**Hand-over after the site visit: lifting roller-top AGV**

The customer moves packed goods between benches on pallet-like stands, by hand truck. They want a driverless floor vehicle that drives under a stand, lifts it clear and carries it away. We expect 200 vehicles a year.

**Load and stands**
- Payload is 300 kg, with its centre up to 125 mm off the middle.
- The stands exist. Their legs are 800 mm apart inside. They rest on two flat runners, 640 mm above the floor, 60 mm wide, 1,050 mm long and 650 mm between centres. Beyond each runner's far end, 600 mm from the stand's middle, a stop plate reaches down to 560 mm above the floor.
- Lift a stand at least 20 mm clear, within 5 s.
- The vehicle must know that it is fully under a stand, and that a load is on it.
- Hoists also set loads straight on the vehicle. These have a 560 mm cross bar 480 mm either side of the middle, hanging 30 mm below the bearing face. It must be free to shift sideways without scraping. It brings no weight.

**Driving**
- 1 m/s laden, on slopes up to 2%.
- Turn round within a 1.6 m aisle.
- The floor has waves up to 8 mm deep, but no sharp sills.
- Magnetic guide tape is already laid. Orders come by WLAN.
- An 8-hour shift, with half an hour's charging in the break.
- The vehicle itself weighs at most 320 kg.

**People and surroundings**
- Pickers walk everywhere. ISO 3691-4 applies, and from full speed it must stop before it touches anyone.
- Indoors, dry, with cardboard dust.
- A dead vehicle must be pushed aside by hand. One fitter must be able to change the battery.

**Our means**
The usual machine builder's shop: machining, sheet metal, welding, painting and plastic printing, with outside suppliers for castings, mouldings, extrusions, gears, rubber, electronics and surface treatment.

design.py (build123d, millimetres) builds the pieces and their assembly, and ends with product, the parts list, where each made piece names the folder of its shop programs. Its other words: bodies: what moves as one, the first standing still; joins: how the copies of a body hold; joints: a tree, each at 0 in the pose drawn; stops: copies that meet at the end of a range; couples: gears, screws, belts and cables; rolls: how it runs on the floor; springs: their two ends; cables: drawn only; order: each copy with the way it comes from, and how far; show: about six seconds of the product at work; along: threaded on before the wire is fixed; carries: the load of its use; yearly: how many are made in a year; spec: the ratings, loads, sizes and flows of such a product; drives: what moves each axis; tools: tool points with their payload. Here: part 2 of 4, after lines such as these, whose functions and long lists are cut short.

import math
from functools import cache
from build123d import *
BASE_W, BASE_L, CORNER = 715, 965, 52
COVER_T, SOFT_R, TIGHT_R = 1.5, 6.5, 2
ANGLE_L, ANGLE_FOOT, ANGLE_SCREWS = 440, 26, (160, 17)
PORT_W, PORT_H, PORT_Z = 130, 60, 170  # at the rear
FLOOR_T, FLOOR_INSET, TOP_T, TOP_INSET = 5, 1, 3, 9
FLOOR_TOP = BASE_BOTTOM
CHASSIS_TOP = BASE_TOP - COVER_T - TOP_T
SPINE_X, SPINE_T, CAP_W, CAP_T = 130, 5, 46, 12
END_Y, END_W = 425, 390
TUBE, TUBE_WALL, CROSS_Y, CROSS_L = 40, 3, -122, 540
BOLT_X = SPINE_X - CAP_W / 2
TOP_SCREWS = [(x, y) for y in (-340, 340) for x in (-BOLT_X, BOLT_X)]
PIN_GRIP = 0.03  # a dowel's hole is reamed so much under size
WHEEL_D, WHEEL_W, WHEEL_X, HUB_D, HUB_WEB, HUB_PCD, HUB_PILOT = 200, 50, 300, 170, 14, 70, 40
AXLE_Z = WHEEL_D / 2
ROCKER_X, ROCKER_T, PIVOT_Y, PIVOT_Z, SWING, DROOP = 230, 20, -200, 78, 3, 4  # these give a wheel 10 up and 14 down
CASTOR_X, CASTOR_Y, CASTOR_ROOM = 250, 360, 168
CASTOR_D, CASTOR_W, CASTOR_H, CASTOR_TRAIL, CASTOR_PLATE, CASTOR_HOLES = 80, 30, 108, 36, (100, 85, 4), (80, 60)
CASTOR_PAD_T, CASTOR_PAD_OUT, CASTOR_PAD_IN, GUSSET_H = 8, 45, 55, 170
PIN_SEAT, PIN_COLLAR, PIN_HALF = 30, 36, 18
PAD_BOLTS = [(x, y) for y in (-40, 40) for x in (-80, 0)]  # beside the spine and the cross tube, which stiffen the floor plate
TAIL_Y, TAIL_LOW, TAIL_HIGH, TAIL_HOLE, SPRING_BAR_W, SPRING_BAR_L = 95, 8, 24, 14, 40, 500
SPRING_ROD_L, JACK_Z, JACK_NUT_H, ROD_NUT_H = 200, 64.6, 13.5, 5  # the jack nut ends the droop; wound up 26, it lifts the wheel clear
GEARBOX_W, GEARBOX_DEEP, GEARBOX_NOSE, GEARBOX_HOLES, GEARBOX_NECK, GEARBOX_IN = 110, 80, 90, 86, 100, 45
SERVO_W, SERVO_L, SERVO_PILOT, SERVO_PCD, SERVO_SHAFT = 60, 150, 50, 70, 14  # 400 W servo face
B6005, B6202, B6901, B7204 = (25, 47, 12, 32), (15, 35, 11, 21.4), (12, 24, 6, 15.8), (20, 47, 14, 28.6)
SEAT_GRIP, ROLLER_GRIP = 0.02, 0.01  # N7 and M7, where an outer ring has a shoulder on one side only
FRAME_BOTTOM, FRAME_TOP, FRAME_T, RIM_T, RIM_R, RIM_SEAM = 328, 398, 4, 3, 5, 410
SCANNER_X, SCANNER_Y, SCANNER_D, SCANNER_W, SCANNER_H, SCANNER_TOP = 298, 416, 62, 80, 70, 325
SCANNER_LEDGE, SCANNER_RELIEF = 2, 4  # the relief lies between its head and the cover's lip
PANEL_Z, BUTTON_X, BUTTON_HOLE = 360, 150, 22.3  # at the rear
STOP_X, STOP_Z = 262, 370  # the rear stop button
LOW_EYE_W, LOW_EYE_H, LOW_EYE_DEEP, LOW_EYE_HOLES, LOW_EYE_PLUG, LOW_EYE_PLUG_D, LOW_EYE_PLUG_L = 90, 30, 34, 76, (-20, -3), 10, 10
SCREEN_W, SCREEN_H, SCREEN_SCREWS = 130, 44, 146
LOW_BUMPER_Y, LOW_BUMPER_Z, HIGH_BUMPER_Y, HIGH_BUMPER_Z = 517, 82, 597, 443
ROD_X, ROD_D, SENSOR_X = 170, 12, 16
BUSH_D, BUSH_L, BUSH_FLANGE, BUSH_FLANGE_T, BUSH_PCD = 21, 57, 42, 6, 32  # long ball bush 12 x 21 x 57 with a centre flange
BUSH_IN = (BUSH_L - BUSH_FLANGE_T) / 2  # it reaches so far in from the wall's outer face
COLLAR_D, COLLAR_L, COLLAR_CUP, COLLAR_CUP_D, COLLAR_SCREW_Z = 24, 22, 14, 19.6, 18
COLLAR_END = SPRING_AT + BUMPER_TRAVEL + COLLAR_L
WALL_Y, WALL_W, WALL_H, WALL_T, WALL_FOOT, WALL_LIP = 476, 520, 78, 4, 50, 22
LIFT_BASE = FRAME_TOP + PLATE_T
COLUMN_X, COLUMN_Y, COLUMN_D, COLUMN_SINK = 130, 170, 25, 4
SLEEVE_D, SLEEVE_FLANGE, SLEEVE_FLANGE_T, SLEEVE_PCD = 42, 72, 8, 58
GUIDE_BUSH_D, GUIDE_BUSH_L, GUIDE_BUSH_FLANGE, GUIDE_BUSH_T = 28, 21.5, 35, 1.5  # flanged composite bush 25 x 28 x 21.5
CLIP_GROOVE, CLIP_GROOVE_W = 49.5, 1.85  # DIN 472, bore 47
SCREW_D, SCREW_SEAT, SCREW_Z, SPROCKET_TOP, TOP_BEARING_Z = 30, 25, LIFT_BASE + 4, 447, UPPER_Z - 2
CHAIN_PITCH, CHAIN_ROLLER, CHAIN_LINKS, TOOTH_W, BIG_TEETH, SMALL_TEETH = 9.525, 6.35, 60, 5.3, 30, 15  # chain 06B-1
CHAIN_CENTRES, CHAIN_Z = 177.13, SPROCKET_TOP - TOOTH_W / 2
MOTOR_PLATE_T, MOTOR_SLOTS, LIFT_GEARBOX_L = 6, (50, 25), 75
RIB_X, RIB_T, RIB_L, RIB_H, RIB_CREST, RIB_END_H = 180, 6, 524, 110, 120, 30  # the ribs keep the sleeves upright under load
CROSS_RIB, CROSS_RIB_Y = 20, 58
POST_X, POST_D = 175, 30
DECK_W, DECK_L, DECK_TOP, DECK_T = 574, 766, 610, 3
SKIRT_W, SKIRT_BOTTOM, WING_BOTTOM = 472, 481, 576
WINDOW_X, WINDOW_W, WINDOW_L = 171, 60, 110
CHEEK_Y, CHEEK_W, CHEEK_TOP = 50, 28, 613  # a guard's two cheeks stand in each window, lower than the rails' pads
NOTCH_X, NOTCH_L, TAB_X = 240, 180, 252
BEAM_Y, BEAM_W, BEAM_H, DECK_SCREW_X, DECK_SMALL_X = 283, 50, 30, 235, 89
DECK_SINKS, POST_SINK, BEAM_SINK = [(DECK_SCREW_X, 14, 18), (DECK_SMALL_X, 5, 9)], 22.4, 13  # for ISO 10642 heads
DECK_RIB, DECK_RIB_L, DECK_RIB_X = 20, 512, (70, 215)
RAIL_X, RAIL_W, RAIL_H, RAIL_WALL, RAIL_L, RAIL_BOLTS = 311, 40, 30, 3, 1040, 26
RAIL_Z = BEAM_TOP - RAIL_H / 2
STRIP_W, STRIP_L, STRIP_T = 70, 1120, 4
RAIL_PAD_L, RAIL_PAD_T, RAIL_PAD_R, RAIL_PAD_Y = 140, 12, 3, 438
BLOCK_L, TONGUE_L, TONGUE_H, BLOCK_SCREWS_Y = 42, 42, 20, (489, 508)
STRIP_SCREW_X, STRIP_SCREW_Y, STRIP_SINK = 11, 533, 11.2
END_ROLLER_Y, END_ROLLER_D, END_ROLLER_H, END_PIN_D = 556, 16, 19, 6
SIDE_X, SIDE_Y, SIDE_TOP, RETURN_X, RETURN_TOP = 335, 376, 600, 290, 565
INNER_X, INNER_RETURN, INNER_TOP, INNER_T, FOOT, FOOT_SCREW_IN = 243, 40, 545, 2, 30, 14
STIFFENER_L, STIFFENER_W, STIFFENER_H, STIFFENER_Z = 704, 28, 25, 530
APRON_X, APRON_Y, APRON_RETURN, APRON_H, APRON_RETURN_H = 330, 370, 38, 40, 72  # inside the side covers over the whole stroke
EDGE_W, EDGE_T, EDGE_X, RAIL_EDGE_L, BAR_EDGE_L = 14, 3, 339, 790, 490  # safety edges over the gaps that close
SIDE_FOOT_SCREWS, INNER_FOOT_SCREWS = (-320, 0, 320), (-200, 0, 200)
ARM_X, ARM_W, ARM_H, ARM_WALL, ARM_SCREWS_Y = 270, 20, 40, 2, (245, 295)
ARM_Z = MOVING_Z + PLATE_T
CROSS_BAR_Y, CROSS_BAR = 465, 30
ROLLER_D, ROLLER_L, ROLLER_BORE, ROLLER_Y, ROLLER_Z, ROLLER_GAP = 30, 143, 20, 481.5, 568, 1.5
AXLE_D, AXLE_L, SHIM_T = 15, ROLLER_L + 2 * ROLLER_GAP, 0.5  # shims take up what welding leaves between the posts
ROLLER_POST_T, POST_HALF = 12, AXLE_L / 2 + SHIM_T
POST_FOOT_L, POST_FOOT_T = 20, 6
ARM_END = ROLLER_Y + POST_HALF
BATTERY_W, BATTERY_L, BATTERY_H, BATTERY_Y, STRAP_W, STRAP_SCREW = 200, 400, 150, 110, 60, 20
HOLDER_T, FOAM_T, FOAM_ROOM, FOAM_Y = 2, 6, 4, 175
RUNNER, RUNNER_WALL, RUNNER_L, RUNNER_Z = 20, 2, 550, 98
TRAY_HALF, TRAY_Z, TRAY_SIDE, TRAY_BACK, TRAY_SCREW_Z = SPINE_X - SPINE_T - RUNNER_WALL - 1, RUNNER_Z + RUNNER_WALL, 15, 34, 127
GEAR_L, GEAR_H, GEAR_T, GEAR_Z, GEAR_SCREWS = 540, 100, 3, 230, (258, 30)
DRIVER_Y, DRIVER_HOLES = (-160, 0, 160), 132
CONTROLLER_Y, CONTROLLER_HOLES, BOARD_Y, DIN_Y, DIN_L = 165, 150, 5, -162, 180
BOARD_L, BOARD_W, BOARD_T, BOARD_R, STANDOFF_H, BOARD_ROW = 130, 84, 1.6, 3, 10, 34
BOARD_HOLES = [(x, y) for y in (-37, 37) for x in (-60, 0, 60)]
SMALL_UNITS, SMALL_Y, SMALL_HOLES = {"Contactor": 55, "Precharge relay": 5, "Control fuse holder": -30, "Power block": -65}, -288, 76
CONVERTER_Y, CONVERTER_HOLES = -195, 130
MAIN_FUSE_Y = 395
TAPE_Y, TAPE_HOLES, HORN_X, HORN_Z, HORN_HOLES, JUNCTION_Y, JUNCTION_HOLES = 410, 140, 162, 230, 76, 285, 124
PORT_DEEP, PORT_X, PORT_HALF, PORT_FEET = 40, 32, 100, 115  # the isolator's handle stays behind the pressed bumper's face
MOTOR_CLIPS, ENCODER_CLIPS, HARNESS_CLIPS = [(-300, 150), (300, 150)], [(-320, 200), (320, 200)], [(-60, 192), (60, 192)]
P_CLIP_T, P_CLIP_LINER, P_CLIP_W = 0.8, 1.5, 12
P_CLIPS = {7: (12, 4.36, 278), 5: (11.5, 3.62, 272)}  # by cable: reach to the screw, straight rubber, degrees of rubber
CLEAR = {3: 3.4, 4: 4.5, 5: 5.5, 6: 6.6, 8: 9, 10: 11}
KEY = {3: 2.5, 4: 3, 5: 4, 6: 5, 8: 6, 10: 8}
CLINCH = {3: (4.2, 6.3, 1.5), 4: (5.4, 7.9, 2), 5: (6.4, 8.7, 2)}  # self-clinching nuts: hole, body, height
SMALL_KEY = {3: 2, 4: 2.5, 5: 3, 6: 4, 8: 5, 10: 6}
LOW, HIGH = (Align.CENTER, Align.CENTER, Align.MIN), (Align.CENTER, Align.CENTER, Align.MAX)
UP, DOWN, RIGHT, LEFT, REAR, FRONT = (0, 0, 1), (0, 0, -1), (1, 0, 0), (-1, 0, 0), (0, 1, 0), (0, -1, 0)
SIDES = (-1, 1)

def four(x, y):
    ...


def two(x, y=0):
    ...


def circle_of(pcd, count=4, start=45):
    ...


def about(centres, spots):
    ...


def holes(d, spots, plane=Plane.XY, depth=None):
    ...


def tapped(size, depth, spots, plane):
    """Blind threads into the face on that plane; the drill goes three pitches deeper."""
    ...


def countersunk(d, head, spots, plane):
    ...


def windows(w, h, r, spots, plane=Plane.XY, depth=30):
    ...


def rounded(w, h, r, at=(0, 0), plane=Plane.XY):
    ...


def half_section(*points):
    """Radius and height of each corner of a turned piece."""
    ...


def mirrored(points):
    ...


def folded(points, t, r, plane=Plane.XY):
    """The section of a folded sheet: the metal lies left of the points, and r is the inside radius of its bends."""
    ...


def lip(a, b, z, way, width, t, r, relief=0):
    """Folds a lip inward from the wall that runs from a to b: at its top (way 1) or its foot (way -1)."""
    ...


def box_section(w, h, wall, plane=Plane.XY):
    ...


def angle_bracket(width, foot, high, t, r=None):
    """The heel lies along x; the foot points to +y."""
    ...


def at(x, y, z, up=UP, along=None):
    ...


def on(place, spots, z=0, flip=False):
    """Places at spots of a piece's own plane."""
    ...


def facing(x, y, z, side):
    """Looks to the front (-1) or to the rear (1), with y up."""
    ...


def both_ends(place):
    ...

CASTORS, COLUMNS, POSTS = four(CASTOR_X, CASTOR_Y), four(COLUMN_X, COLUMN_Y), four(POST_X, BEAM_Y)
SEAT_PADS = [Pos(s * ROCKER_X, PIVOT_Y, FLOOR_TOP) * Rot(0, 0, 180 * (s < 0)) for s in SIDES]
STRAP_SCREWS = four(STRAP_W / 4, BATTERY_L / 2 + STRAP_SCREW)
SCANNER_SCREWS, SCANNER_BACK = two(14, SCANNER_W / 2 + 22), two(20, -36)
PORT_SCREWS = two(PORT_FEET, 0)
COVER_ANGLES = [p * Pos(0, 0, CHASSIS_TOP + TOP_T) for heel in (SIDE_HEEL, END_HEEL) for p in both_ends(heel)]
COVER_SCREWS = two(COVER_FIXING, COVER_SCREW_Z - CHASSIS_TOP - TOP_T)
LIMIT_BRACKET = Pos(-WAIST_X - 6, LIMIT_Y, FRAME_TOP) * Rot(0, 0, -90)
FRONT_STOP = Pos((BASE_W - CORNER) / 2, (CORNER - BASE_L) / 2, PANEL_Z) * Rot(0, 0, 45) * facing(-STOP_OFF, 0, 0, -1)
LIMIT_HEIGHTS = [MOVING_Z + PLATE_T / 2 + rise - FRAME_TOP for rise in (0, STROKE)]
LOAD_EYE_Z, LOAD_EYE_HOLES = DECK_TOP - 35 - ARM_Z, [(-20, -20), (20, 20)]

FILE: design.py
def make_sensor_guard():
    """About a load sensor's middle, y up: its back is clamped between sensor and rib, and its cheeks stand in the deck's window."""
    top, below = CHEEK_TOP - ARM_Z - LOAD_EYE_Z, 28
    with BuildPart() as guard:
        extrude(folded(mirrored([(-CHEEK_Y, CHEEK_W), (-CHEEK_Y, 0)]), HOLDER_T, TIGHT_R, Plane.XZ.offset(below)), amount=top + below, dir=REAR)
        holes(CLEAR[4], LOAD_EYE_HOLES)
    return guard.part


def make_cross_rib():
    with BuildPart() as rib:
        Box(2 * RIB_X, CROSS_RIB, CROSS_RIB)
    return rib.part


def make_scanner_bracket():
    with BuildPart() as bracket:
        add(angle_bracket(56, 32, 50, TOP_T), rotation=(0, 180, 0))
        holes(CLEAR[4], SCANNER_BACK, Plane.XZ)
        holes(CLINCH[4][0], [(x, y - SCANNER_W / 2) for x, y in SCANNER_SCREWS], depth=6)
    return bracket.part


# ---------------------------------------------------------------- load module
def standing_cover(t, half, depth, high, return_high, screws):
    """A wall along x with its outer face on y = 0, two returns toward +y, and a foot."""
    bend = 5
    with BuildPart() as cover:
        extrude(folded(mirrored([(-half, depth), (-half, 0)]), t, bend - t, Plane.XY.offset(bend)), amount=return_high - bend)
        with Locations((0, t / 2, bend)):
            Box(2 * (half - bend - 1), t, high - bend, align=LOW)
        with Locations(*two(half - t / 2, (depth + bend + 1) / 2)):
            Box(t, depth - bend - 1, bend, align=LOW)
        lip((-half, 0), (half, 0), 0, -1, FOOT, t, bend - t, relief=bend + 1)
        holes(CLEAR[5], [(x, FOOT_SCREW_IN) for x in screws], depth=5)
    return cover.part


def make_module_cover():
    return standing_cover(COVER_T, SIDE_Y, SIDE_X - RETURN_X, SIDE_TOP - FRAME_TOP, RETURN_TOP - FRAME_TOP, SIDE_FOOT_SCREWS)


def make_cover_stiffener():
    with BuildPart() as stiffener:
        add(angle_bracket(STIFFENER_L, STIFFENER_W, STIFFENER_H, COVER_T))
        holes(11, [(x, FOOT_SCREW_IN - COVER_T) for x in SIDE_FOOT_SCREWS])  # the driver reaches the foot's screws through these
    return stiffener.part


def make_inner_wall():
    return standing_cover(INNER_T, INNER_X, INNER_RETURN, INNER_TOP - FRAME_TOP, INNER_TOP - FRAME_TOP, INNER_FOOT_SCREWS)


def make_rail_apron():
    """It hangs under a rail, foot up; its wall is cut back to clear the side cover's stiffener"""
    with BuildPart() as apron:
        add(standing_cover(COVER_T, APRON_Y, APRON_RETURN, APRON_RETURN_H, APRON_RETURN_H, SIDE_FOOT_SCREWS))
        windows(STIFFENER_L + 10, 2 * (APRON_RETURN_H - APRON_H), 3, [(0, APRON_RETURN_H)], Plane.XZ, 5)
    return apron.part


def make_deck():
    """Its top lies on z = 0."""
    skirt = DECK_TOP - SKIRT_BOTTOM
    with BuildPart() as deck:
        extrude(folded(mirrored([(DECK_L / 2, -skirt), (DECK_L / 2, 0)]), DECK_T, DECK_T, Plane.YZ), amount=DECK_W / 2, both=True)
        windows(DECK_W - SKIRT_W, 2 * (WING_BOTTOM - SKIRT_BOTTOM), 3, two(DECK_W / 2, -skirt), Plane.XZ, DECK_L)
        windows(WINDOW_W, WINDOW_L, 3, two(WINDOW_X))
        windows(DECK_W - 2 * NOTCH_X, NOTCH_L, 3, two(DECK_W / 2))
        windows(DECK_W - 2 * TAB_X, BEAM_W, 3, four(DECK_W / 2, BEAM_Y))
        holes(20, POSTS)
        for x, d, head in DECK_SINKS:
            countersunk(d, head, four(x, BEAM_Y), Plane.XY)
    return deck.part


def make_deck_rib():
    with BuildPart() as rib:
        extrude(box_section(DECK_RIB, DECK_RIB, ARM_WALL, Plane.XZ), amount=DECK_RIB_L / 2, both=True)
    return rib.part


def make_deck_beam():
    half, top = RAIL_X - RAIL_W / 2, Plane.XY.offset(BEAM_H / 2)
    with BuildPart() as beam:
        Box(2 * half, BEAM_W, BEAM_H)
        countersunk(CLEAR[10], POST_SINK, two(POST_X), top)
        countersunk(8, BEAM_SINK, two(DECK_SCREW_X), top)
        tapped(4, 12, two(DECK_SMALL_X), top)
        for side in SIDES:
            tapped(8, 20, two(RAIL_BOLTS / 2), Plane(at(side * half, 0, 0, (side, 0, 0))))
    return beam.part


def make_rail_tube():
    """+x is the outer side."""
    bolts = about(two(BEAM_Y), two(RAIL_BOLTS / 2))
    with BuildPart() as tube:
        extrude(box_section(RAIL_W, RAIL_H, RAIL_WALL, Plane.XZ), amount=RAIL_L / 2, both=True)
        holes(CLEAR[8], bolts, Plane.YZ.offset(-RAIL_W / 2), 6)
        holes(15, bolts, Plane.YZ.offset(RAIL_W / 2), 6)
        holes(CLEAR[6], [s for y in BLOCK_SCREWS_Y for s in two(y)], Plane.YZ.offset(RAIL_W / 2), 6)
        holes(5, [(APRON_X - RAIL_X - FOOT_SCREW_IN, y) for y in SIDE_FOOT_SCREWS], Plane.XY.offset(-RAIL_H / 2), 6)
    return tube.part


TONGUE_PLAY, FORK_DEEP = 0.2, 18
TONGUE_W = RAIL_W - 2 * (RAIL_WALL + TONGUE_PLAY)
STRIP_SCREWS = about([(TONGUE_PLAY, 0)], four(STRIP_SCREW_X, STRIP_SCREW_Y))


def make_rail_strip():
    inner = -RAIL_W / 2
    with BuildPart() as strip:
        with BuildSketch() as plan:
            with Locations((inner + STRIP_W / 2, 0)):
                Rectangle(STRIP_W, STRIP_L)
            with Locations((inner, -BEAM_Y), (inner, BEAM_Y)):  # tabs that lie on the beams
                Rectangle(2 * (RAIL_X + inner - TAB_X - 2), BEAM_W - 4)
            fillet(plan.vertices(), 2)
        extrude(amount=STRIP_T)
        windows(16, 24, 5, [(0, -STRIP_L / 2), (0, STRIP_L / 2)])
        countersunk(CLEAR[5], STRIP_SINK, STRIP_SCREWS, Plane.XY.offset(STRIP_T))
    return strip.part


def make_rail_pad():
    with BuildPart() as pad:
        extrude(rounded(STRIP_W - 2, RAIL_PAD_L, RAIL_PAD_R), amount=RAIL_PAD_T)
    return pad.part


def make_end_block():
    """z points out of the rail's end, x to its outer side. The strip's threads go right through, so that it fits either end."""
    with BuildPart() as block:
        Box(RAIL_W, RAIL_H, BLOCK_L, align=LOW)
        extrude(rounded(TONGUE_W, TONGUE_H, 3), amount=-TONGUE_L)
        with Locations((0, 0, BLOCK_L)):
            Box(RAIL_W, END_ROLLER_H + 1, FORK_DEEP, align=HIGH, mode=Mode.SUBTRACT)
        holes(END_PIN_D - PIN_GRIP, [(0, END_ROLLER_Y - RAIL_L / 2)], Plane.XZ)
        tapped(6, 16, [(0, y - RAIL_L / 2) for y in BLOCK_SCREWS_Y], Plane.YZ.offset(TONGUE_W / 2))
        holes(5, two(STRIP_SCREW_X, STRIP_SCREW_Y - RAIL_L / 2), Plane.XZ)
    return block.part


def make_end_roller():
    with BuildPart() as roller:
        Cylinder(END_ROLLER_D / 2, END_ROLLER_H, align=LOW)
        chamfer(roller.edges().filter_by(GeomType.CIRCLE), 0.5)
        Hole(END_PIN_D / 2 + 0.05)
    return roller.part


def make_roller_arm():
    with BuildPart() as arm:
        extrude(box_section(ARM_W, ARM_H, ARM_WALL, Plane.XZ), amount=ARM_END, both=True)
        holes(CLEAR[6], [(0, s * y) for y in ARM_SCREWS_Y for s in SIDES])
    return arm.part


def make_cross_bar():
    with BuildPart() as bar:
        extrude(box_section(CROSS_BAR, CROSS_BAR, ARM_WALL, Plane.YZ), amount=ARM_X - ARM_W / 2, both=True)
    return bar.part


def roller_post(high):
    """About the roller's axis; high is how far it reaches down."""
    with BuildPart() as post:
        with BuildSketch() as plan:
            with Locations((0, (ROLLER_D / 2 - high) / 2)):
                Rectangle(ROLLER_D, high + ROLLER_D / 2)
            fillet(plan.vertices().group_by(Axis.Y)[-1], 10)
        extrude(amount=ROLLER_POST_T)
        Hole(CLEAR[6] / 2)
    return post.part


def make_outer_post():
    return roller_post(ROLLER_Z - ARM_Z + 2)


def make_inner_post():
    return roller_post(ROLLER_Z - ARM_Z - ARM_H)


def make_post_foot():
    with BuildPart() as foot:
        extrude(rounded(ROLLER_D, POST_FOOT_L, 2), amount=POST_FOOT_T)
    return foot.part


ROLLER_SEAT = B6901[2] + 1


def make_roller():
    outer, seat, bore, half = ROLLER_D / 2, (B6901[1] - ROLLER_GRIP) / 2, ROLLER_BORE / 2, ROLLER_L / 2
    end = [(bore, half - ROLLER_SEAT), (seat, half - ROLLER_SEAT), (seat, half - 0.5), (seat + 0.5, half), (outer - 0.5, half), (outer, half - 0.5)]
    with BuildPart() as roller:
        revolve(half_section(*[(r, -z) for r, z in end], *end[::-1]), Axis.Z)
    return roller.part


def make_roller_axle():
    journal, shoulder, half = B6901[0] / 2 + 0.003, ROLLER_L / 2 - ROLLER_SEAT, AXLE_L / 2
    end = [(0, half), (journal - 0.5, half), (journal, half - 0.5), (journal, shoulder), (AXLE_D / 2, shoulder)]
    with BuildPart() as axle:
        revolve(half_section(*[(r, -z) for r, z in end], *end[::-1]), Axis.Z)
        tapped(6, 15, [(0, 0)], Plane.XY.offset(half))
        tapped(6, 15, [(0, 0)], Plane.YX.offset(half))
    return axle.part


# ---------------------------------------------------------------- holders of the electrics
BOARD_SPOTS = about([(BOARD_Y, 0)], BOARD_HOLES)
DIN_SCREWS = about([(DIN_Y, 0)], two(DIN_L / 2 - 8))
POWER_NUTS = about([(y, 0) for y in DRIVER_Y], two(DRIVER_HOLES / 2))
SIGNAL_NUTS = about([(CONTROLLER_Y, 0)], two(CONTROLLER_HOLES / 2)) + DIN_SCREWS
SOCKET_SCREWS = about([(-PORT_X, 0)], four(15, 15))


def make_battery_tray():
    """Under the battery's middle. Its sides slide in the runners, and its back, with a hand hole, is screwed to the end plate."""
    front, back, relief = BATTERY_L / 2 + STRAP_SCREW + 14, END_Y + SPINE_T + HOLDER_T - BATTERY_Y, 8
    with BuildPart() as tray:
        extrude(folded(mirrored([(-TRAY_HALF, TRAY_SIDE), (-TRAY_HALF, 0)]), HOLDER_T, TIGHT_R, Plane.XZ.offset(front)), amount=front + back - 2 * relief, dir=REAR)
        with Locations((0, back - 1.5 * relief)):
            Box(2 * TRAY_HALF - 10, relief, HOLDER_T, align=LOW)
        add(Pos(0, back) * Rot(0, 0, 180) * angle_bracket(2 * TRAY_HALF, relief, TRAY_BACK, HOLDER_T))
        windows(100, 18, 8, [(0, 19)], Plane.XZ.offset(-back), 5)
        holes(CLEAR[5], two(PORT_FEET, TRAY_SCREW_Z - TRAY_Z), Plane.XZ.offset(-back), 5)
        holes(CLINCH[4][0], STRAP_SCREWS)
    return tray.part


def make_battery_strap():
    half = BATTERY_L / 2 + 0.5
    with BuildPart() as strap:
        extrude(folded(mirrored([(-half - STRAP_SCREW - 9, 0), (-half, 0), (-half, BATTERY_H + FOAM_ROOM)]), HOLDER_T, TIGHT_R, Plane.YZ), amount=STRAP_W / 2, both=True)
        holes(CLEAR[4], STRAP_SCREWS)
    return strap.part


def gear_plate():
    with BuildPart() as plate:
        extrude(rounded(GEAR_L, GEAR_H, 5), amount=GEAR_T)
        holes(CLEAR[5], four(*GEAR_SCREWS))
    return plate.part


def make_power_plate():
    with BuildPart() as plate:
        add(gear_plate())
        holes(CLINCH[4][0], POWER_NUTS)
    return plate.part


def make_signal_plate():
    with BuildPart() as plate:
        add(gear_plate())
        holes(CLINCH[4][0], SIGNAL_NUTS)
        holes(4.2, BOARD_SPOTS)  # for clinch stand-offs
    return plate.part


def make_interface_board():
    with BuildPart() as board:
        extrude(rounded(BOARD_L, BOARD_W, BOARD_R), amount=BOARD_T)
        holes(3.2, BOARD_HOLES)
    return board.part


def make_socket_panel():
    """Its feet lie on z = 0."""
    with BuildPart() as panel:
        extrude(folded(mirrored([(-PORT_FEET - 10, 0), (-PORT_HALF, 0), (-PORT_HALF, PORT_DEEP - HOLDER_T)]), HOLDER_T, TIGHT_R, Plane.XZ), amount=PORT_H / 2 + 5, both=True)
        holes(CLEAR[5], PORT_SCREWS)
        holes(31, two(PORT_X))
        holes(CLINCH[3][0], SOCKET_SCREWS)
        holes(CLEAR[4], about([(PORT_X, 0)], [(-18, -18), (18, 18)]))
    return panel.part


# ---------------------------------------------------------------- standard parts
def key_socket(across, top, depth):
    with BuildSketch(Plane.XY.offset(top)) as socket:
        RegularPolygon(across / 2, 6, major_radius=False)
    extrude(socket.sketch, amount=-depth, mode=Mode.SUBTRACT)


def shank(d, length):
    return [(0, -length), (0.38 * d, -length), (d / 2, 0.12 * d - length)]


@cache
def make_cap_screw(d, length):
    head = {3: 5.5, 4: 7, 5: 8.5, 6: 10, 8: 13, 10: 16}[d] / 2
    with BuildPart() as screw:
        revolve(half_section(*shank(d, length), (d / 2, 0), (head, 0), (head, 0.9 * d), (head - 0.1 * d, d), (0, d)), Axis.Z)
        key_socket(KEY[d], d, 0.55 * d)
    return screw.part


@cache
def make_button_screw(d, length):
    head, high = {3: 5.7, 4: 7.6, 5: 9.5, 6: 10.5}[d] / 2, 0.55 * d
    with BuildPart() as screw:
        with BuildSketch(Plane.XZ):
            with BuildLine():
                Polyline((0.42 * d, high), (0, high), *shank(d, length), (d / 2, 0), (head, 0), (head, 0.15 * high))
                RadiusArc((head, 0.15 * high), (0.42 * d, high), -d)
            make_face()
        revolve(axis=Axis.Z)
        key_socket(SMALL_KEY[d], high, 0.35 * d)
    return screw.part


@cache
def make_countersunk_screw(d, length):
    with BuildPart() as screw:
        revolve(half_section(*shank(d, length), (d / 2, -0.62 * d), (1.12 * d, 0), (0, 0)), Axis.Z)
        key_socket(SMALL_KEY[d], 0, 0.38 * d)
    return screw.part


def make_set_screw(d, length):
    with BuildPart() as screw:
        revolve(half_section(*shank(d, length), (d / 2, 0), (0, 0)), Axis.Z)
        key_socket(d / 2, 0, 0.39 * length)
    return screw.part


def make_nut(d, across, high, collar=0):
    with BuildPart() as nut:
        with BuildSketch():
            RegularPolygon(across / 2, 6, major_radius=False)
        extrude(amount=high)
        if collar:
            Cylinder(0.46 * across, high + collar, align=LOW)
        Hole(d / 2)
    return nut.part


def make_jack_nut():
    with BuildPart() as nut:
        revolve(half_section((5, 0), (10.9, 0), (10.9, 1.5), (7, 3), (7, JACK_NUT_H), (5, JACK_NUT_H)), Axis.Z)
        add(make_nut(10, 15, 10))
    return nut.part


def make_clinch_nut(d):
    hole, body, high = CLINCH[d]
    with BuildPart() as nut:
        revolve(half_section((d / 2, -0.9), (hole / 2, -0.9), (hole / 2, 0), (body / 2, 0), (body / 2, high), (d / 2, high)), Axis.Z)
    return nut.part


def make_ring(bore, outside, high):
    with BuildPart() as ring:
        Cylinder(outside / 2, high, align=LOW)
        Hole(bore / 2)
    return ring.part


def make_inner_ring(size):
    return make_ring(size[0], size[3], size[2])


def make_outer_ring(size):
    bore, outside, width, land = size
    with BuildPart() as ring:  # with its balls and seals, which lie a little in from the faces
        revolve(half_section((land / 2 + 0.05, 0.3), (outside / 2 - 0.16 * (outside - bore), 0.3), (outside / 2 - 0.16 * (outside - bore), 0), (outside / 2, 0), (outside / 2, width),
                             (outside / 2 - 0.16 * (outside - bore), width), (outside / 2 - 0.16 * (outside - bore), width - 0.3), (land / 2 + 0.05, width - 0.3)), Axis.Z)
    return ring.part


def make_dowel_pin(d, length):
    with BuildPart() as pin:
        Cylinder(d / 2, length, align=LOW)
        chamfer(pin.edges().filter_by(GeomType.CIRCLE), 0.1 * d)
    return pin.part


def make_threaded_rod(d, length):
    with BuildPart() as rod:
        Cylinder(d / 2, length, align=HIGH)
        chamfer(rod.edges().sort_by(Axis.Z)[0], 0.06 * d)
    return rod.part


def make_key(width, high, length):
    with BuildPart() as key:
        with BuildSketch():
            SlotOverall(length, width)
        extrude(amount=high)
    return key.part


def make_circlip():
    with BuildPart() as clip:
        with BuildSketch():
            Circle(CLIP_GROOVE / 2)
            with Locations((0, -0.8)):
                Circle(21.1, mode=Mode.SUBTRACT)
            with Locations(*two(6.2, -20.6)):
                Circle(2.6)
                Circle(1.25, mode=Mode.SUBTRACT)
            Rectangle(7.3, 30, align=(Align.CENTER, Align.MAX), mode=Mode.SUBTRACT)
        extrude(amount=1.75)
    return clip.part


def make_shaft_nut():
    with BuildPart() as nut:
        revolve(half_section((10, 0), (16, 0), (16, 6.5), (13.5, 8), (10, 8)), Axis.Z)
        with PolarLocations(16, 4):
            Box(4, 4, 20, mode=Mode.SUBTRACT)
    return nut.part


def make_guide_bush():
    bore, body, end = COLUMN_D / 2 + 0.015, GUIDE_BUSH_D / 2, GUIDE_BUSH_T - GUIDE_BUSH_L
    with BuildPart() as bush:
        revolve(half_section((bore, end), (body - 0.4, end), (body, end + 0.6), (body, 0), (GUIDE_BUSH_FLANGE / 2, 0), (GUIDE_BUSH_FLANGE / 2, GUIDE_BUSH_T), (bore + 0.6, GUIDE_BUSH_T), (bore, GUIDE_BUSH_T - 0.6)), Axis.Z)
    return bush.part


def make_ball_bush():
    """The flange's back lies on z = 0."""
    with BuildPart() as bush:
        with Locations((0, 0, -BUSH_IN)):
            Cylinder(BUSH_D / 2, BUSH_L, align=LOW)
        chamfer(bush.edges().filter_by(GeomType.CIRCLE), 0.4)
        Cylinder(BUSH_FLANGE / 2, BUSH_FLANGE_T, align=LOW)
        Hole(ROD_D / 2 + 0.02)
        holes(CLEAR[4], circle_of(BUSH_PCD))
    return bush.part


def make_grommet(hole, panel, wall):
    r, rim = hole / 2, 0.6 * wall
    with BuildPart() as grommet:
        revolve(half_section((r - wall, -panel - rim), (r + wall / 4, -panel - rim), (r + wall / 3, -panel), (r, -panel), (r, 0), (r + wall, 0), (r + wall, rim), (r - wall, rim)), Axis.Z)
    return grommet.part


def make_p_clip_band(cable):
    """The cable runs along y above the origin; the screw stands at +x."""
    reach, r, knee = P_CLIPS[cable][0], cable / 2 + P_CLIP_LINER + P_CLIP_T / 2, 1.5 + P_CLIP_T / 2
    centre, upper, end = r + P_CLIP_T / 2, 1.5 * P_CLIP_T + 0.2, reach + 6
    fall = math.asin((centre - upper - knee) / (r + knee))
    with BuildPart() as band:
        with BuildLine(Plane.XZ) as path:
            Line((end, P_CLIP_T / 2), (0, P_CLIP_T / 2))
            CenterArc((0, centre), r, -90, -270 - math.degrees(fall))
            bend = CenterArc(((r + knee) * math.cos(fall), upper + knee), knee, 180 - math.degrees(fall), 90 + math.degrees(fall))
            Line(bend @ 1, (end, upper))
        with BuildSketch(Plane((end, 0, P_CLIP_T / 2), x_dir=REAR, z_dir=LEFT)):
            Rectangle(P_CLIP_W, P_CLIP_T)
        sweep(path=path.line)
        holes(5.3, [(reach, 0)])
        fillet(band.edges().filter_by(Axis.Z).group_by(Axis.X)[-1], 0.4 * P_CLIP_W)
    return band.part


def make_p_clip_liner(cable):
    with BuildPart() as liner:
        with BuildSketch(Plane.YZ) as channel:  # it grips the band's edges
            with Locations((0, (P_CLIP_T + P_CLIP_LINER - 0.8) / 2)):
                Rectangle(P_CLIP_W + 2.4, P_CLIP_T + P_CLIP_LINER + 0.8)
            with Locations((0, P_CLIP_T / 2)):
                Rectangle(P_CLIP_W + 0.1, P_CLIP_T + 0.1, mode=Mode.SUBTRACT)
            with Locations((0, -0.5)):
                Rectangle(P_CLIP_W - 4, 1.2, mode=Mode.SUBTRACT)
        extrude(amount=P_CLIPS[cable][1])
        revolve(channel.sketch, axis=Axis((0, 0, cable / 2 + P_CLIP_LINER + P_CLIP_T), REAR), revolution_arc=P_CLIPS[cable][2])
        split(bisect_by=Plane.XY)
    return liner.part


def make_foam_pad():
    """At its free thickness: the strap squeezes it by a third."""
    with BuildPart() as pad:
        Box(50, 40, FOAM_T, align=LOW)
    return pad.part


# ---------------------------------------------------------------- bought drive parts
SERVO_PLUGS = (-92, -134)  # power and brake, encoder
FLANGE_Z = WHEEL_X - WHEEL_W / 2 - ROCKER_X + ROCKER_T / 2


def make_servo_case():
    """The flange's face lies on z = 0; stator, brake and encoder lie behind it, the plugs on +y."""
    with BuildPart() as case:
        extrude(rounded(SERVO_W, SERVO_W, 4), amount=-SERVO_L)
        with Locations(*[(x, y, -8) for x, y in four(SERVO_W / 2, SERVO_W / 2)]):
            Box(22, 22, SERVO_L, align=HIGH, mode=Mode.SUBTRACT)
        for z in (-78, -118):  # seams of the brake and of the encoder's cap
            with BuildSketch(Plane.XY.offset(z)):
                Rectangle(SERVO_W + 2, SERVO_W + 2)
                Rectangle(SERVO_W - 2, SERVO_W - 2, mode=Mode.SUBTRACT)
            extrude(amount=1, mode=Mode.SUBTRACT)
        Cylinder(SERVO_PILOT / 2 - 0.02, 3, align=LOW)
        with Locations(*[(0, SERVO_W / 2 + 8, z) for z in SERVO_PLUGS]):
            Box(22, 20, 20)
        holes(CLEAR[5], circle_of(SERVO_PCD), depth=8)
        holes(SERVO_SHAFT + 0.1, [(0, 0)], depth=130)
        with Locations((0, 0, -45)):
            Cylinder(16.5, 56, mode=Mode.SUBTRACT)
    return case.part


def make_servo_rotor():
    with BuildPart() as rotor:
        with Locations((0, 0, -129.5)):
            Cylinder(SERVO_SHAFT / 2, 159.5, align=LOW)
        with Locations((0, 0, -45)):
            Cylinder(16, 55)
    return rotor.part


def servo_face(plane):
    """What a gearbox offers the servo: pilot and threads."""
    with Locations(plane):
        Cylinder(SERVO_PILOT / 2, 4, align=HIGH, mode=Mode.SUBTRACT)
    tapped(5, 12, circle_of(SERVO_PCD), plane)


HUB_R, CLAMP_SEAT = 17, at(11.5, 3, 14, REAR)


def make_input_hub(length):
    """A gearbox's input, from the servo's face inward: a slit hub that clamps the shaft, and the sun shaft."""
    with BuildPart() as hub:
        revolve(half_section((SERVO_SHAFT / 2, 6), (HUB_R, 6), (HUB_R, 34), (6, 34), (6, length), (0, length), (0, 31), (SERVO_SHAFT / 2, 31)), Axis.Z)
        with Locations((10, 0, 6)):
            Box(20, 1.5, 16, align=LOW, mode=Mode.SUBTRACT)
        with Locations(CLAMP_SEAT):
            Cylinder(4, 20, align=LOW, mode=Mode.SUBTRACT)
            Cylinder(CLEAR[4] / 2, 3, align=HIGH, mode=Mode.SUBTRACT)
            Hole(2)
    return hub.part


WHEEL_INPUT = Plane((GEARBOX_NECK, 0, -GEARBOX_IN), x_dir=UP, z_dir=RIGHT)
WHEEL_HUB_L, LIFT_HUB_L = GEARBOX_NECK - 20.5, 44.5


def input_room(plane, length):
    with Locations(plane):
        with Locations((0, 0, -5.5)):
            Cylinder(HUB_R + 0.4, 29, align=HIGH, mode=Mode.SUBTRACT)
        Cylinder(10, 6, align=HIGH, mode=Mode.SUBTRACT)
        Cylinder(6.05, length + 2, align=HIGH, mode=Mode.SUBTRACT)
        with Locations(Rot(180, 0, 0) * CLAMP_SEAT):  # the key reaches the clamp screw here
            Cylinder(4.5, SERVO_W, align=LOW, mode=Mode.SUBTRACT)

def make_wheel_gearbox():
    """It bolts to z = 0, its output points to +z and its input to +x."""
    with BuildPart() as case:
        extrude(rounded(GEARBOX_W, GEARBOX_W, 10), amount=-GEARBOX_DEEP)
        Cylinder(GEARBOX_NOSE / 2 - 0.02, FLANGE_Z - 13, align=LOW)
        chamfer(case.edges().sort_by(Axis.Z)[-1], 1)
        extrude(rounded(SERVO_W + 2, SERVO_W + 2, 5, plane=WHEEL_INPUT), amount=GEARBOX_W / 2 - GEARBOX_NECK)
        tapped(8, 16, four(GEARBOX_HOLES / 2, GEARBOX_HOLES / 2), Plane.XY)
        holes(40.1, [(0, 0)], depth=66)
        with Locations((0, 0, -15)):
            Cylinder(32.3, 20.4, mode=Mode.SUBTRACT)
        servo_face(WHEEL_INPUT)
        input_room(WHEEL_INPUT, WHEEL_HUB_L)
    return case.part


def make_wheel_output():
    """The planet carrier with the wheel flange."""
    with BuildPart() as output:
        revolve(half_section((0, -65), (20, -65), (20, -25), (32, -25), (32, -5), (20, -5), (20, FLANGE_Z - 12), (43, FLANGE_Z - 12), (43, FLANGE_Z), (HUB_PILOT / 2 - 0.02, FLANGE_Z),
                             (HUB_PILOT / 2 - 0.02, FLANGE_Z + 7), (HUB_PILOT / 2 - 1, FLANGE_Z + 8), (0, FLANGE_Z + 8)), Axis.Z)
        holes(8, circle_of(HUB_PCD, 6, 30), Plane.XY.offset(FLANGE_Z), 12)
    return output.part


def make_wheel_hub():
    with BuildPart() as hub:
        revolve(half_section((HUB_PILOT / 2, 0), (HUB_D / 2, 0), (HUB_D / 2, WHEEL_W), (HUB_D / 2 - 7, WHEEL_W), (HUB_D / 2 - 11, HUB_WEB), (HUB_PILOT / 2, HUB_WEB)), Axis.Z)
        holes(CLEAR[8], circle_of(HUB_PCD, 6, 30))
    return hub.part


def make_tyre():
    with BuildPart() as tyre:
        Cylinder(WHEEL_D / 2, WHEEL_W, align=LOW)
        fillet(tyre.edges().filter_by(GeomType.CIRCLE), 5)
        Hole(HUB_D / 2)
    return tyre.part


def make_castor_plate():
    """The plate's top lies on z = 0; the wheel trails at -x."""
    with BuildPart() as plate:
        extrude(rounded(*CASTOR_PLATE[:2], 7.5), amount=-CASTOR_PLATE[2])
        holes(CLEAR[8], four(CASTOR_HOLES[0] / 2, CASTOR_HOLES[1] / 2))
        revolve(half_section((0, -20.2), (6, -20.2), (9, -17.2), (6, -17.2), (6, -7.5), (29.4, -7.5), (23, -CASTOR_PLATE[2]), (0, -CASTOR_PLATE[2])), Axis.Z)  # upper race and king pin
    return plate.part


CASTOR_AXLE = Pos(-CASTOR_TRAIL, 0, CASTOR_D / 2 - CASTOR_H) * Rot(90, 0, 0)


def make_castor_fork():
    crown, half, axle = -13, 24.5, CASTOR_D / 2 - CASTOR_H
    with BuildPart() as fork:
        extrude(folded(mirrored([(half, -CASTOR_H), (half, crown)]), 4, 4, Plane.YZ), amount=CASTOR_D, both=True)
        with BuildSketch(Plane.XZ):
            Polygon((32, crown), (-32, crown), (-CASTOR_TRAIL - 13, axle + 2), (-CASTOR_TRAIL - 8, axle - 11), (-CASTOR_TRAIL + 10, axle - 10), (32, crown - 10), align=None)
        extrude(amount=CASTOR_D, both=True, mode=Mode.INTERSECT)
        with Locations((0, 0, crown)):  # lower race
            Cone(32, 29.4, 5.3, align=LOW)
            Hole(6.1, 8)
        with Locations(CASTOR_AXLE):
            Cylinder(5, 2 * half + 16)
        with BuildSketch(*[Plane(CASTOR_AXLE).offset(z) for z in (half, -half - 6.5)]):
            RegularPolygon(8, 6, major_radius=False)
        extrude(amount=6.5)
    return fork.part


def make_castor_wheel():
    with BuildPart() as wheel:
        with Locations(CASTOR_AXLE):
            Cylinder(CASTOR_D / 2, CASTOR_W)
        fillet(wheel.edges().filter_by(GeomType.CIRCLE), 5)
        with Locations(CASTOR_AXLE):
            with Locations(*[(0, 0, s * CASTOR_W / 2) for s in SIDES]):
                Cylinder(26, 16, mode=Mode.SUBTRACT)
            Cylinder(14, 40.6)
            Hole(5.1)
    return wheel.part


def make_lift_gearbox():
    """In line: its output face lies on z = 0."""
    back = Plane.YX.offset(LIFT_GEARBOX_L)
    with BuildPart() as case:
        Cylinder(SERVO_W / 2 - 1, LIFT_GEARBOX_L, align=HIGH)
        extrude(rounded(SERVO_W, SERVO_W, 4), amount=-16)
        extrude(rounded(SERVO_W, SERVO_W, 4, plane=back), amount=-22)
        Cylinder(SERVO_PILOT / 2, 3, align=LOW)
        tapped(5, 12, circle_of(SERVO_PCD), Plane.XY)
        holes(SERVO_SHAFT + 0.1, [(0, 0)], depth=30)
        with Locations((0, 0, -24)):
            Cylinder(20.3, 12.4, mode=Mode.SUBTRACT)
        servo_face(back)
        input_room(back, LIFT_HUB_L)
    return case.part


SMALL_KEY_Z, BIG_KEY_Z = SPROCKET_TOP - 13, SPROCKET_TOP - 11.5


def keyway(width, length, floor, z):
    with BuildSketch(Plane.YZ.offset(floor)) as way:
        with Locations((0, z)):
            SlotOverall(length, width, rotation=90)
    extrude(way.sketch, amount=10, mode=Mode.SUBTRACT)


def make_lift_output():
    with BuildPart() as output:
        revolve(half_section((0, -30), (20, -30), (20, -18), (SERVO_SHAFT / 2, -18), (SERVO_SHAFT / 2, SPROCKET_TOP - LIFT_BASE), (0, SPROCKET_TOP - LIFT_BASE)), Axis.Z)
        keyway(5, 20, SERVO_SHAFT / 2 - 3, SMALL_KEY_Z - LIFT_BASE)  # DIN 6885
    return output.part


def make_lead_screw():
    """The shoulder that stands on the bearings lies on z = 0."""
    low, thread, top = -2 * B7204[2] - 11, SPROCKET_TOP - SCREW_Z, TOP_BEARING_Z - SCREW_Z
    with BuildPart() as screw:
        revolve(half_section((0, low), (9.3, low), (10, low + 0.7), (10, 0), (SCREW_SEAT / 2, 0), (SCREW_SEAT / 2, thread), (SCREW_D / 2, thread), (SCREW_D / 2, top - 4.5), (10, top), (7.5, top), (7.5, top + B6202[2] - 0.5), (7, top + B6202[2]), (0, top + B6202[2])), Axis.Z)
        keyway(8, 20, SCREW_SEAT / 2 - 4, BIG_KEY_Z - SCREW_Z)  # DIN 6885
    return screw.part


def make_lead_nut():
    with BuildPart() as nut:
        revolve(half_section((SCREW_D / 2 + 0.1, -12), (SLEEVE_FLANGE / 2, -12), (SLEEVE_FLANGE / 2, 0), (SLEEVE_D / 2, 0), (SLEEVE_D / 2, 29), (SLEEVE_D / 2 - 1, 30), (SCREW_D / 2 + 0.1, 30)), Axis.Z)
        holes(6, circle_of(SLEEVE_PCD, start=0))
    return nut.part


def pitch_radius(teeth):
    return CHAIN_PITCH / 2 / math.sin(math.pi / teeth)


def chain_pins():
    """Clockwise from the big sprocket, which stands at the origin; the small one stands on +x."""
    r1, r2 = pitch_radius(BIG_TEETH), pitch_radius(SMALL_TEETH)
    lean = math.asin((r1 - r2) / CHAIN_CENTRES)
    run, wrap, small = CHAIN_CENTRES * math.cos(lean) / CHAIN_PITCH, SMALL_TEETH * (0.5 - lean / math.pi), Vector(CHAIN_CENTRES, 0)
    pins = []
    for s in range(CHAIN_LINKS):
        if s < run:
            pins.append(Vector(s * CHAIN_PITCH, r1).rotate(Axis.Z, -math.degrees(lean)))
        elif s < run + wrap:
            pins.append(small + Vector(0, r2).rotate(Axis.Z, -math.degrees(lean) - (s - run) * 360 / SMALL_TEETH))
        elif s < 2 * run + wrap:
            pins.append(small + Vector((run + wrap - s) * CHAIN_PITCH, -r2).rotate(Axis.Z, math.degrees(lean)))
        else:
            pins.append(Vector(0, -r1).rotate(Axis.Z, math.degrees(lean) - (s - 2 * run - wrap) * 360 / BIG_TEETH))
    return pins


def make_chain():
    pins = chain_pins()
    links = [Location((p + q) / 2, math.degrees(math.atan2(q.Y - p.Y, q.X - p.X))) for p, q in zip(pins, pins[1:] + pins[:1])]
    with BuildPart() as chain:
        for first, z in ((0, 2.9), (0, -4.2), (1, 4.3), (1, -5.4)):
            with BuildSketch(Plane.XY.offset(z)):
                with Locations(*links[first::2]):
                    SlotCenterToCenter(CHAIN_PITCH, 8.2)
            extrude(amount=1.1 if first else 1.3)
        with Locations(*pins):
            Cylinder(CHAIN_ROLLER / 2, 9.4)
    return chain.part


def make_sprocket(teeth, bore, hub, length, key, key_top, screw):
    """The teeth are centred on z = 0 and the hub hangs below; a gap and the keyway point to +x."""
    p = pitch_radius(teeth)
    with BuildPart() as sprocket:
        with BuildSketch(Plane.XY.offset(-TOOTH_W / 2)):
            Circle(p + 1.9)
            with PolarLocations(p, teeth):
                Circle(0.51 * CHAIN_ROLLER, mode=Mode.SUBTRACT)
                Polygon((-1.2, -3), (3, -5), (3, 5), (-1.2, 3), align=None, mode=Mode.SUBTRACT)
        extrude(amount=TOOTH_W)
        Cylinder(hub / 2, length - TOOTH_W / 2, align=HIGH)
        Hole(bore / 2)
        with Locations((key_top / 2, 0, 0)):
            Box(key_top, key, 3 * length, mode=Mode.SUBTRACT)
        holes(screw, [(0, SET_SCREW_Z)], Plane.XZ.offset(hub / 2), hub / 2 - 3)
    return sprocket.part


SET_SCREW_Z = -13


# ---------------------------------------------------------------- bought electrics
def flanged_unit(length, width, high, pitch, screw, plugs, plug=(18, 12, 12)):
    """A case on a mounting flange with two holes along x, and its plugs on top"""
    with BuildPart() as unit:
        extrude(rounded(pitch + 2 * screw + 2, width, 3), amount=3)
        extrude(rounded(length, width, 3), amount=high)
        holes(CLEAR[screw], two(pitch / 2))
        if plugs:
            with Locations(*[(x, y, high) for x, y in plugs]):
                Box(*plug, align=LOW)
    return unit.part


DRIVER_PLUGS = {"supply in": (-40, -26), "encoder": (0, -26), "supply out": (40, -26), "safety": (-40, 0), "bus in": (-40, 26), "motor": (0, 26), "bus out": (40, 26)}
CONVERTER_PLUGS, BLOCK_STUDS, JUNCTION_PLUGS = four(35, 14), two(24) + two(8), two(45) + two(27) + two(9)
PRECHARGE_STUDS = {"feed": (-20, 0), "bridge": (0, 0), "coil": (20, 0)}
CONTROLLER_PLUGS = [(x, y) for y in (-25, 25) for x in (-50, -25, 0, 25, 50)]


def make_driver():
    return flanged_unit(120, 76, 34, DRIVER_HOLES, 4, list(DRIVER_PLUGS.values()))


def make_controller():
    return flanged_unit(138, 90, 45, CONTROLLER_HOLES, 4, CONTROLLER_PLUGS)


def make_contactor():
    return flanged_unit(62, 52, 60, SMALL_HOLES, 5, four(17, 14), (12, 12, 12))


def make_fuse_holder():
    return flanged_unit(62, 28, 30, SMALL_HOLES, 5, two(20), (12, 12, 12))


def make_precharge_relay():
    return flanged_unit(62, 28, 40, SMALL_HOLES, 5, list(PRECHARGE_STUDS.values()), (12, 12, 12))


def make_power_block():
    return flanged_unit(62, 28, 24, SMALL_HOLES, 5, BLOCK_STUDS, (12, 12, 12))


def make_converter():
    return flanged_unit(116, 62, 38, CONVERTER_HOLES, 5, CONVERTER_PLUGS)


def make_horn():
    with BuildPart() as horn:
        add(flanged_unit(62, 62, 26, HORN_HOLES, 5, []))
        with Locations((0, 0, 26)):
            Cone(10, 26, 8, align=HIGH, mode=Mode.SUBTRACT)
    return horn.part


def make_junction_box():
    return flanged_unit(110, 34, 20, JUNCTION_HOLES, 5, JUNCTION_PLUGS, (10, 10, 10))


def make_tape_sensor():
    with BuildPart() as sensor:
        extrude(rounded(TAPE_HOLES + 20, 22, 3), amount=12)
        holes(CLEAR[5], two(TAPE_HOLES / 2))
    return sensor.part


BATTERY_PLUGS = [at(x, BATTERY_L / 2, z, REAR) for x, z in ((70, 120), (-70, 40), (70, 40), (-70, 120))]


def make_battery():
    with BuildPart() as battery:
        Box(BATTERY_W, BATTERY_L, BATTERY_H, align=LOW)
        fillet(battery.edges(), 4)
        with Locations(*BATTERY_PLUGS):
            Box(24, 24, 14, align=LOW)
    return battery.part


def make_din_rail():  # EN 60715, 35 x 7.5
    with BuildPart() as rail:
        extrude(folded(mirrored([(-17.5, 6.5), (-13.5, 6.5), (-13.5, 0)]), 1, 0.5, Plane.YZ), amount=DIN_L / 2, both=True)
        holes(CLEAR[4], two(DIN_L / 2 - 8))
    return rail.part


def make_din_module(width, high):
    """It clips over the mounting rail, which runs along x; terminals stand along both edges of its front"""
    with BuildPart() as module:
        with Locations((0, 0, 4)):
            Box(width, 90, high - 4, align=LOW)
            Box(width, 28, 3.5, align=LOW, mode=Mode.SUBTRACT)
        with Locations((0, 0, 6.5)):
            Box(width, 35, 1, align=LOW, mode=Mode.SUBTRACT)
        with Locations((0, -45, high), (0, 45, high)):
            Box(width, 36, 12, align=HIGH, mode=Mode.SUBTRACT)
    return module.part


DIN_MODULES = {"Safety relay": (-40, 100, 80), "Lift PLC": (38, 54, 70), "Radio": (78, 24, 70)}  # place on the rail, width, height


def make_scanner():
    """The case's shoulder lies just under z = 0, its back toward +y."""
    with BuildPart() as scanner:
        extrude(rounded(SCANNER_W, SCANNER_W, 6, plane=Plane.XY.offset(-2)), amount=-SCANNER_H)
        revolve(half_section((0, -2), (SCANNER_D / 2, -2), (SCANNER_D / 2, 12), (SCANNER_D / 2 - SCANNER_LEDGE, 12), (SCANNER_D / 2 - 4, SCANNER_TOP - CHASSIS_TOP), (0, SCANNER_TOP - CHASSIS_TOP)), Axis.Z)
        tapped(4, 10, [(-x, z) for x, z in SCANNER_BACK], Plane((0, SCANNER_W / 2, 0), x_dir=LEFT, z_dir=REAR))
    return scanner.part


def make_low_sensor():
    """Its back lies on z = 0, and it looks along +z"""
    with BuildPart() as sensor:
        extrude(rounded(LOW_EYE_W, LOW_EYE_H, 4), amount=LOW_EYE_DEEP)
        windows(LOW_EYE_HOLES - 16, LOW_EYE_H - 12, 3, [(0, 0)], Plane.XY.offset(LOW_EYE_DEEP), 0.6)
        holes(CLEAR[4], two(LOW_EYE_HOLES / 2))
        with Locations(LOW_EYE_PLUG):
            Cylinder(LOW_EYE_PLUG_D / 2, LOW_EYE_PLUG_L, align=HIGH)
    return sensor.part


SENSOR_L, LIMIT_SENSOR_L = 50, 28


def make_proximity_sensor(length):
    """Its face lies on z = 0."""
    with BuildPart() as sensor:
        Cylinder(6, length, align=LOW)
        chamfer(sensor.edges().sort_by(Axis.Z)[-1], 1.5)
    return sensor.part


def make_safety_edge(length):
    with BuildPart() as edge:
        Box(EDGE_W, length, EDGE_T, align=HIGH)
        chamfer(edge.edges().filter_by(Axis.Y).group_by(Axis.Z)[0], 1)
    return edge.part


def make_load_eye():
    with BuildPart() as eye:
        extrude(rounded(50, 50, 3), amount=18)
        holes(CLEAR[4], LOAD_EYE_HOLES)
        with Locations(*[Pos(x, 25, 9) * Rot(90, 0, 0) for x in (-12, 4)]):
            Hole(6, 1)
    return eye.part


PROBE_REACH = 595


def make_probe():
    """A whisker switch with a lug for two screws; x points forward along the rail, z outward."""
    with BuildPart() as probe:
        extrude(rounded(40, 20, 3, (sum(BLOCK_SCREWS_Y) / 2, 0)), amount=3)
        with Locations((RAIL_L / 2 + 17, 0, 0.5)):
            Box(44, 20, 24, align=LOW)
        with Locations(Pos(PROBE_REACH, 0, 14) * Rot(0, 90, 0)):
            Cylinder(2.5, 40, align=HIGH)
        holes(CLEAR[6], [(y, 0) for y in BLOCK_SCREWS_Y])
    return probe.part


def make_button_body(collar):
    """The collar seats on the panel at z = 0."""
    with BuildPart() as body:
        Cylinder(29.5 / 2, collar, align=LOW)
        fillet(body.edges().sort_by(Axis.Z)[-1], 1.2)
        Cylinder(11, 13, align=HIGH)
    return body.part


def make_stop_head():
    with BuildPart() as head:
        with Locations((0, 0, 20)):
            Cylinder(20, 19, align=LOW)
        fillet(head.edges().sort_by(Axis.Z)[-1], 9.5)
        with Locations((0, 0, 11)):
            Cylinder(9, 10, align=LOW)
    return head.part


def make_button_nut():
    with BuildPart() as nut:
        Cylinder(14.5, 6, align=LOW)
        with PolarLocations(14.5, 12):
            Cylinder(1.45, 6, align=LOW, mode=Mode.SUBTRACT)
        Hole(11)
    return nut.part


def make_contact_block():
    with BuildPart() as block:
        extrude(rounded(29.5, 29.5, 2, plane=Plane.XY.offset(-13)), amount=-6)
        with Locations(*[(x, 0, -19) for x in (-5, 5)]):
            Box(9.7, 38, 28, align=HIGH)
    return block.part


def make_screen():
    with BuildPart() as screen:
        extrude(rounded(SCREEN_SCREWS + 12, SCREEN_H + 10, 4), amount=3)
        extrude(rounded(SCREEN_W, SCREEN_H, 2), amount=-30)
        windows(SCREEN_W - 10, SCREEN_H - 4, 1, [(0, 0)], Plane.XY.offset(3), 0.6)
        holes(CLEAR[3], two(SCREEN_SCREWS / 2))
    return screen.part


def make_aerial():
    with BuildPart() as aerial:
        Cylinder(20, 12, align=LOW)
        fillet(aerial.edges().sort_by(Axis.Z)[-1], 5)
        Cylinder(6, 12, align=HIGH)
    return aerial.part


def make_charge_socket():
    with BuildPart() as socket:
        extrude(rounded(38, 38, 3), amount=3)
        Cylinder(15, 30, align=HIGH)
        Cylinder(14, 14, align=LOW)
        with Locations((0, 0, 14)):
            Cylinder(11, 9, align=HIGH, mode=Mode.SUBTRACT)
        holes(CLEAR[3], four(15, 15))
    return socket.part


def make_isolator():
    """Its case lies behind z = 0; the handle stands out through the panel."""
    with BuildPart() as isolator:
        extrude(rounded(48, 48, 4), amount=-45)
        Cylinder(15, 10, align=LOW)
        extrude(rounded(9, 28, 3), amount=24)
        tapped(4, 10, [(-18, -18), (18, 18)], Plane.XY)
    return isolator.part


# ---------------------------------------------------------------- where the copies stand
def upright(spots, z):
    return on(Location(), spots, z)


def hanging(spots, z):
    return on(Location(), spots, z, flip=True)


def each(places, spots=((0, 0),), z=0, flip=False):
    return [p for place in places for p in on(place, spots, z, flip)]


def inboard(spots, z):
    """Turned so that +x points to the middle."""
    return [Pos(x, y, z) * Rot(0, 0, 180 * (x > 0)) for x, y in spots]


def gap_angle(pin):
    return math.degrees(math.atan2(pin.Y, pin.X)) - 90


PIVOTS = [at(s * ROCKER_X, PIVOT_Y, PIVOT_Z, RIGHT) for s in SIDES]
JOURNALS = [p * Rot(0, a, 0) * Pos(0, 0, PIN_HALF) for p in PIVOTS for a in (0, 180)]
GEARBOXES = [at(s * (ROCKER_X - ROCKER_T / 2), 0, AXLE_Z, (s, 0, 0)) for s in SIDES]
LIFT_DRIVE = Pos(0, -CHAIN_CENTRES, LIFT_BASE)
SERVOS = [*(facing(s * (ROCKER_X - ROCKER_T / 2 - GEARBOX_IN), GEARBOX_NECK, AXLE_Z, -1) for s in SIDES), LIFT_DRIVE * Pos(0, 0, -LIFT_GEARBOX_L) * Rot(0, 0, 180)]
INPUT_HUBS = [*(g * WHEEL_INPUT.location * Rot(180, 0, 0) for g in GEARBOXES), LIFT_DRIVE * Plane.YX.offset(LIFT_GEARBOX_L).location * Rot(180, 0, 0)]
CASTOR_TOPS = [Pos(x, y, CASTOR_H) * Rot(0, 0, -90) for x, y in CASTORS]
CASTOR_BOLTS = four(CASTOR_HOLES[0] / 2, CASTOR_HOLES[1] / 2)
BUMPER_WALLS = [*(facing(0, s * (END_Y + SPINE_T), LOW_BUMPER_Z, s) for s in SIDES), facing(0, -WALL_Y, HIGH_BUMPER_Z, -1)]
BUMPER_BACKS = each(BUMPER_WALLS, z=-BUSH_IN)
BUMPER_BARS = [*both_ends(Pos(0, -LOW_BUMPER_Y, LOW_BUMPER_Z)), Pos(0, -HIGH_BUMPER_Y, HIGH_BUMPER_Z)]
COLLARS = [p * Rot(0, 0, -90) for p in each(BUMPER_WALLS, two(ROD_X), COLLAR_END - COLLAR_L)]
POWER, SIGNAL = at(SPINE_X, 0, GEAR_Z, RIGHT), at(-SPINE_X, 0, GEAR_Z, LEFT, FRONT)
DRIVERS = on(POWER, [(y, 0) for y in DRIVER_Y], GEAR_T)
CONTROLLER, DIN_RAIL = on(SIGNAL, [(CONTROLLER_Y, 0), (DIN_Y, 0)], GEAR_T)
CONTACTOR, PRECHARGE, CONTROL_FUSE, POWER_BLOCK = (Pos(x, SMALL_Y, FLOOR_TOP) * Rot(0, 0, 90) for x in SMALL_UNITS.values())
MAIN_FUSE, TRAY, PACK = at(SPINE_X, MAIN_FUSE_Y, GEAR_Z, RIGHT, UP), Pos(0, BATTERY_Y, TRAY_Z), Pos(0, BATTERY_Y, TRAY_Z + HOLDER_T)
CONVERTER, HORN, JUNCTION = Pos(0, CONVERTER_Y, FLOOR_TOP), at(HORN_X, -END_Y - SPINE_T, HORN_Z, FRONT, UP), Pos(0, JUNCTION_Y, ARM_Z)
TAPE_SENSORS = hanging([(0, -TAPE_Y), (0, TAPE_Y)], FLOOR_TOP - FLOOR_T)
PORT, PANEL = facing(0, END_Y + SPINE_T, PORT_Z, 1), facing(0, BASE_L / 2, PANEL_Z, 1)
STOP_BUTTONS, BUTTONS = [FRONT_STOP, facing(-STOP_X, BASE_L / 2, STOP_Z, 1)], on(PANEL, [(-BUTTON_X, 0), (-STOP_X, 0)])
SCREW_AXIS = Rot(0, 0, gap_angle(chain_pins()[0]))
PINION_AXIS = Pos(0, -CHAIN_CENTRES) * Rot(0, 0, gap_angle(chain_pins()[21] - Vector(CHAIN_CENTRES, 0)))
LIMIT_WALLS = [LIMIT_BRACKET * facing(0, -WALL_T, z, -1) for z in LIMIT_HEIGHTS]
LIFT_RIBS = both_ends(at(RIB_X + RIB_T, 0, ARM_Z, LEFT, FRONT))
SENSOR_GUARDS = each(LIFT_RIBS, [(0, LOAD_EYE_Z)], RIB_T)
LOAD_EYES = each(SENSOR_GUARDS, z=HOLDER_T)
RAILS = both_ends(Pos(-RAIL_X, 0, RAIL_Z) * Rot(0, 0, 180))
APRONS = [r * at(APRON_X - RAIL_X, 0, -RAIL_H / 2, DOWN, FRONT) for r in RAILS]
END_AXES = [r * Pos(TONGUE_PLAY, s * END_ROLLER_Y) for r in RAILS for s in SIDES]
ROLLERS = [facing(x, y, ROLLER_Z, round(y / ROLLER_Y)) for x, y in four(ARM_X, ROLLER_Y)]
ROLLER_ENDS = [r * Rot(0, a, 0) for r in ROLLERS for a in (0, 180)]
MODULE_COVERS = both_ends(Pos(-SIDE_X, 0, FRAME_TOP) * Rot(0, 0, -90))
SIGNAL_CLIPS = inboard(ENCODER_CLIPS, FLOOR_TOP) + inboard(HARNESS_CLIPS, LIFT_BASE)
WASHER_T, P_CLIP_LEGS = 1.6, 2 * P_CLIP_T + 0.2

PLACES = {
    # Chassis
    "Floor plate": [Pos(0, 0, FLOOR_TOP - FLOOR_T)],
    "Cross tube": [Pos(0, CROSS_Y, FLOOR_TOP + TUBE / 2)],
    "Spine": [at(x, 0, FLOOR_TOP, RIGHT) for x in (-SPINE_X, SPINE_X - SPINE_T)],
    "Spine cap": upright(two(BOLT_X), CHASSIS_TOP - CAP_T),
    "End plate": [facing(0, s * END_Y, FLOOR_TOP, s) for s in SIDES],
    "Seat pad": SEAT_PADS,
    "Pad screw": each(SEAT_PADS, PAD_BOLTS, -FLOOR_T, flip=True),
    "Spring bar": [Pos(0, TAIL_Y, FLOOR_TOP)],
    "Castor pad": [at(i * CASTOR_X, j * CASTOR_Y, CASTOR_H + CASTOR_PAD_T / 2, (0, 0, i * j), (i, 0, 0)) for i, j in four(1, 1)],
    "Castor gusset": [facing(i * SPINE_X, j * CASTOR_Y, CASTOR_H + CASTOR_PAD_T, -i) for i, j in four(1, 1)],
    "Tray runner": [at(s * (SPINE_X - SPINE_T), END_Y - RUNNER_L / 2, RUNNER_Z + RUNNER / 2, (0, -s, 0), UP) for s in SIDES],
    "Top plate": [Pos(0, 0, CHASSIS_TOP)],
    "Top plate screw": upright(TOP_SCREWS, CHASSIS_TOP + TOP_T),
    "Cover angle": COVER_ANGLES,
    "Cover nut": each(COVER_ANGLES, two(*ANGLE_SCREWS), -TOP_T, flip=True) + [a * facing(x, TOP_T, z, 1) for a in COVER_ANGLES for x, z in COVER_SCREWS],
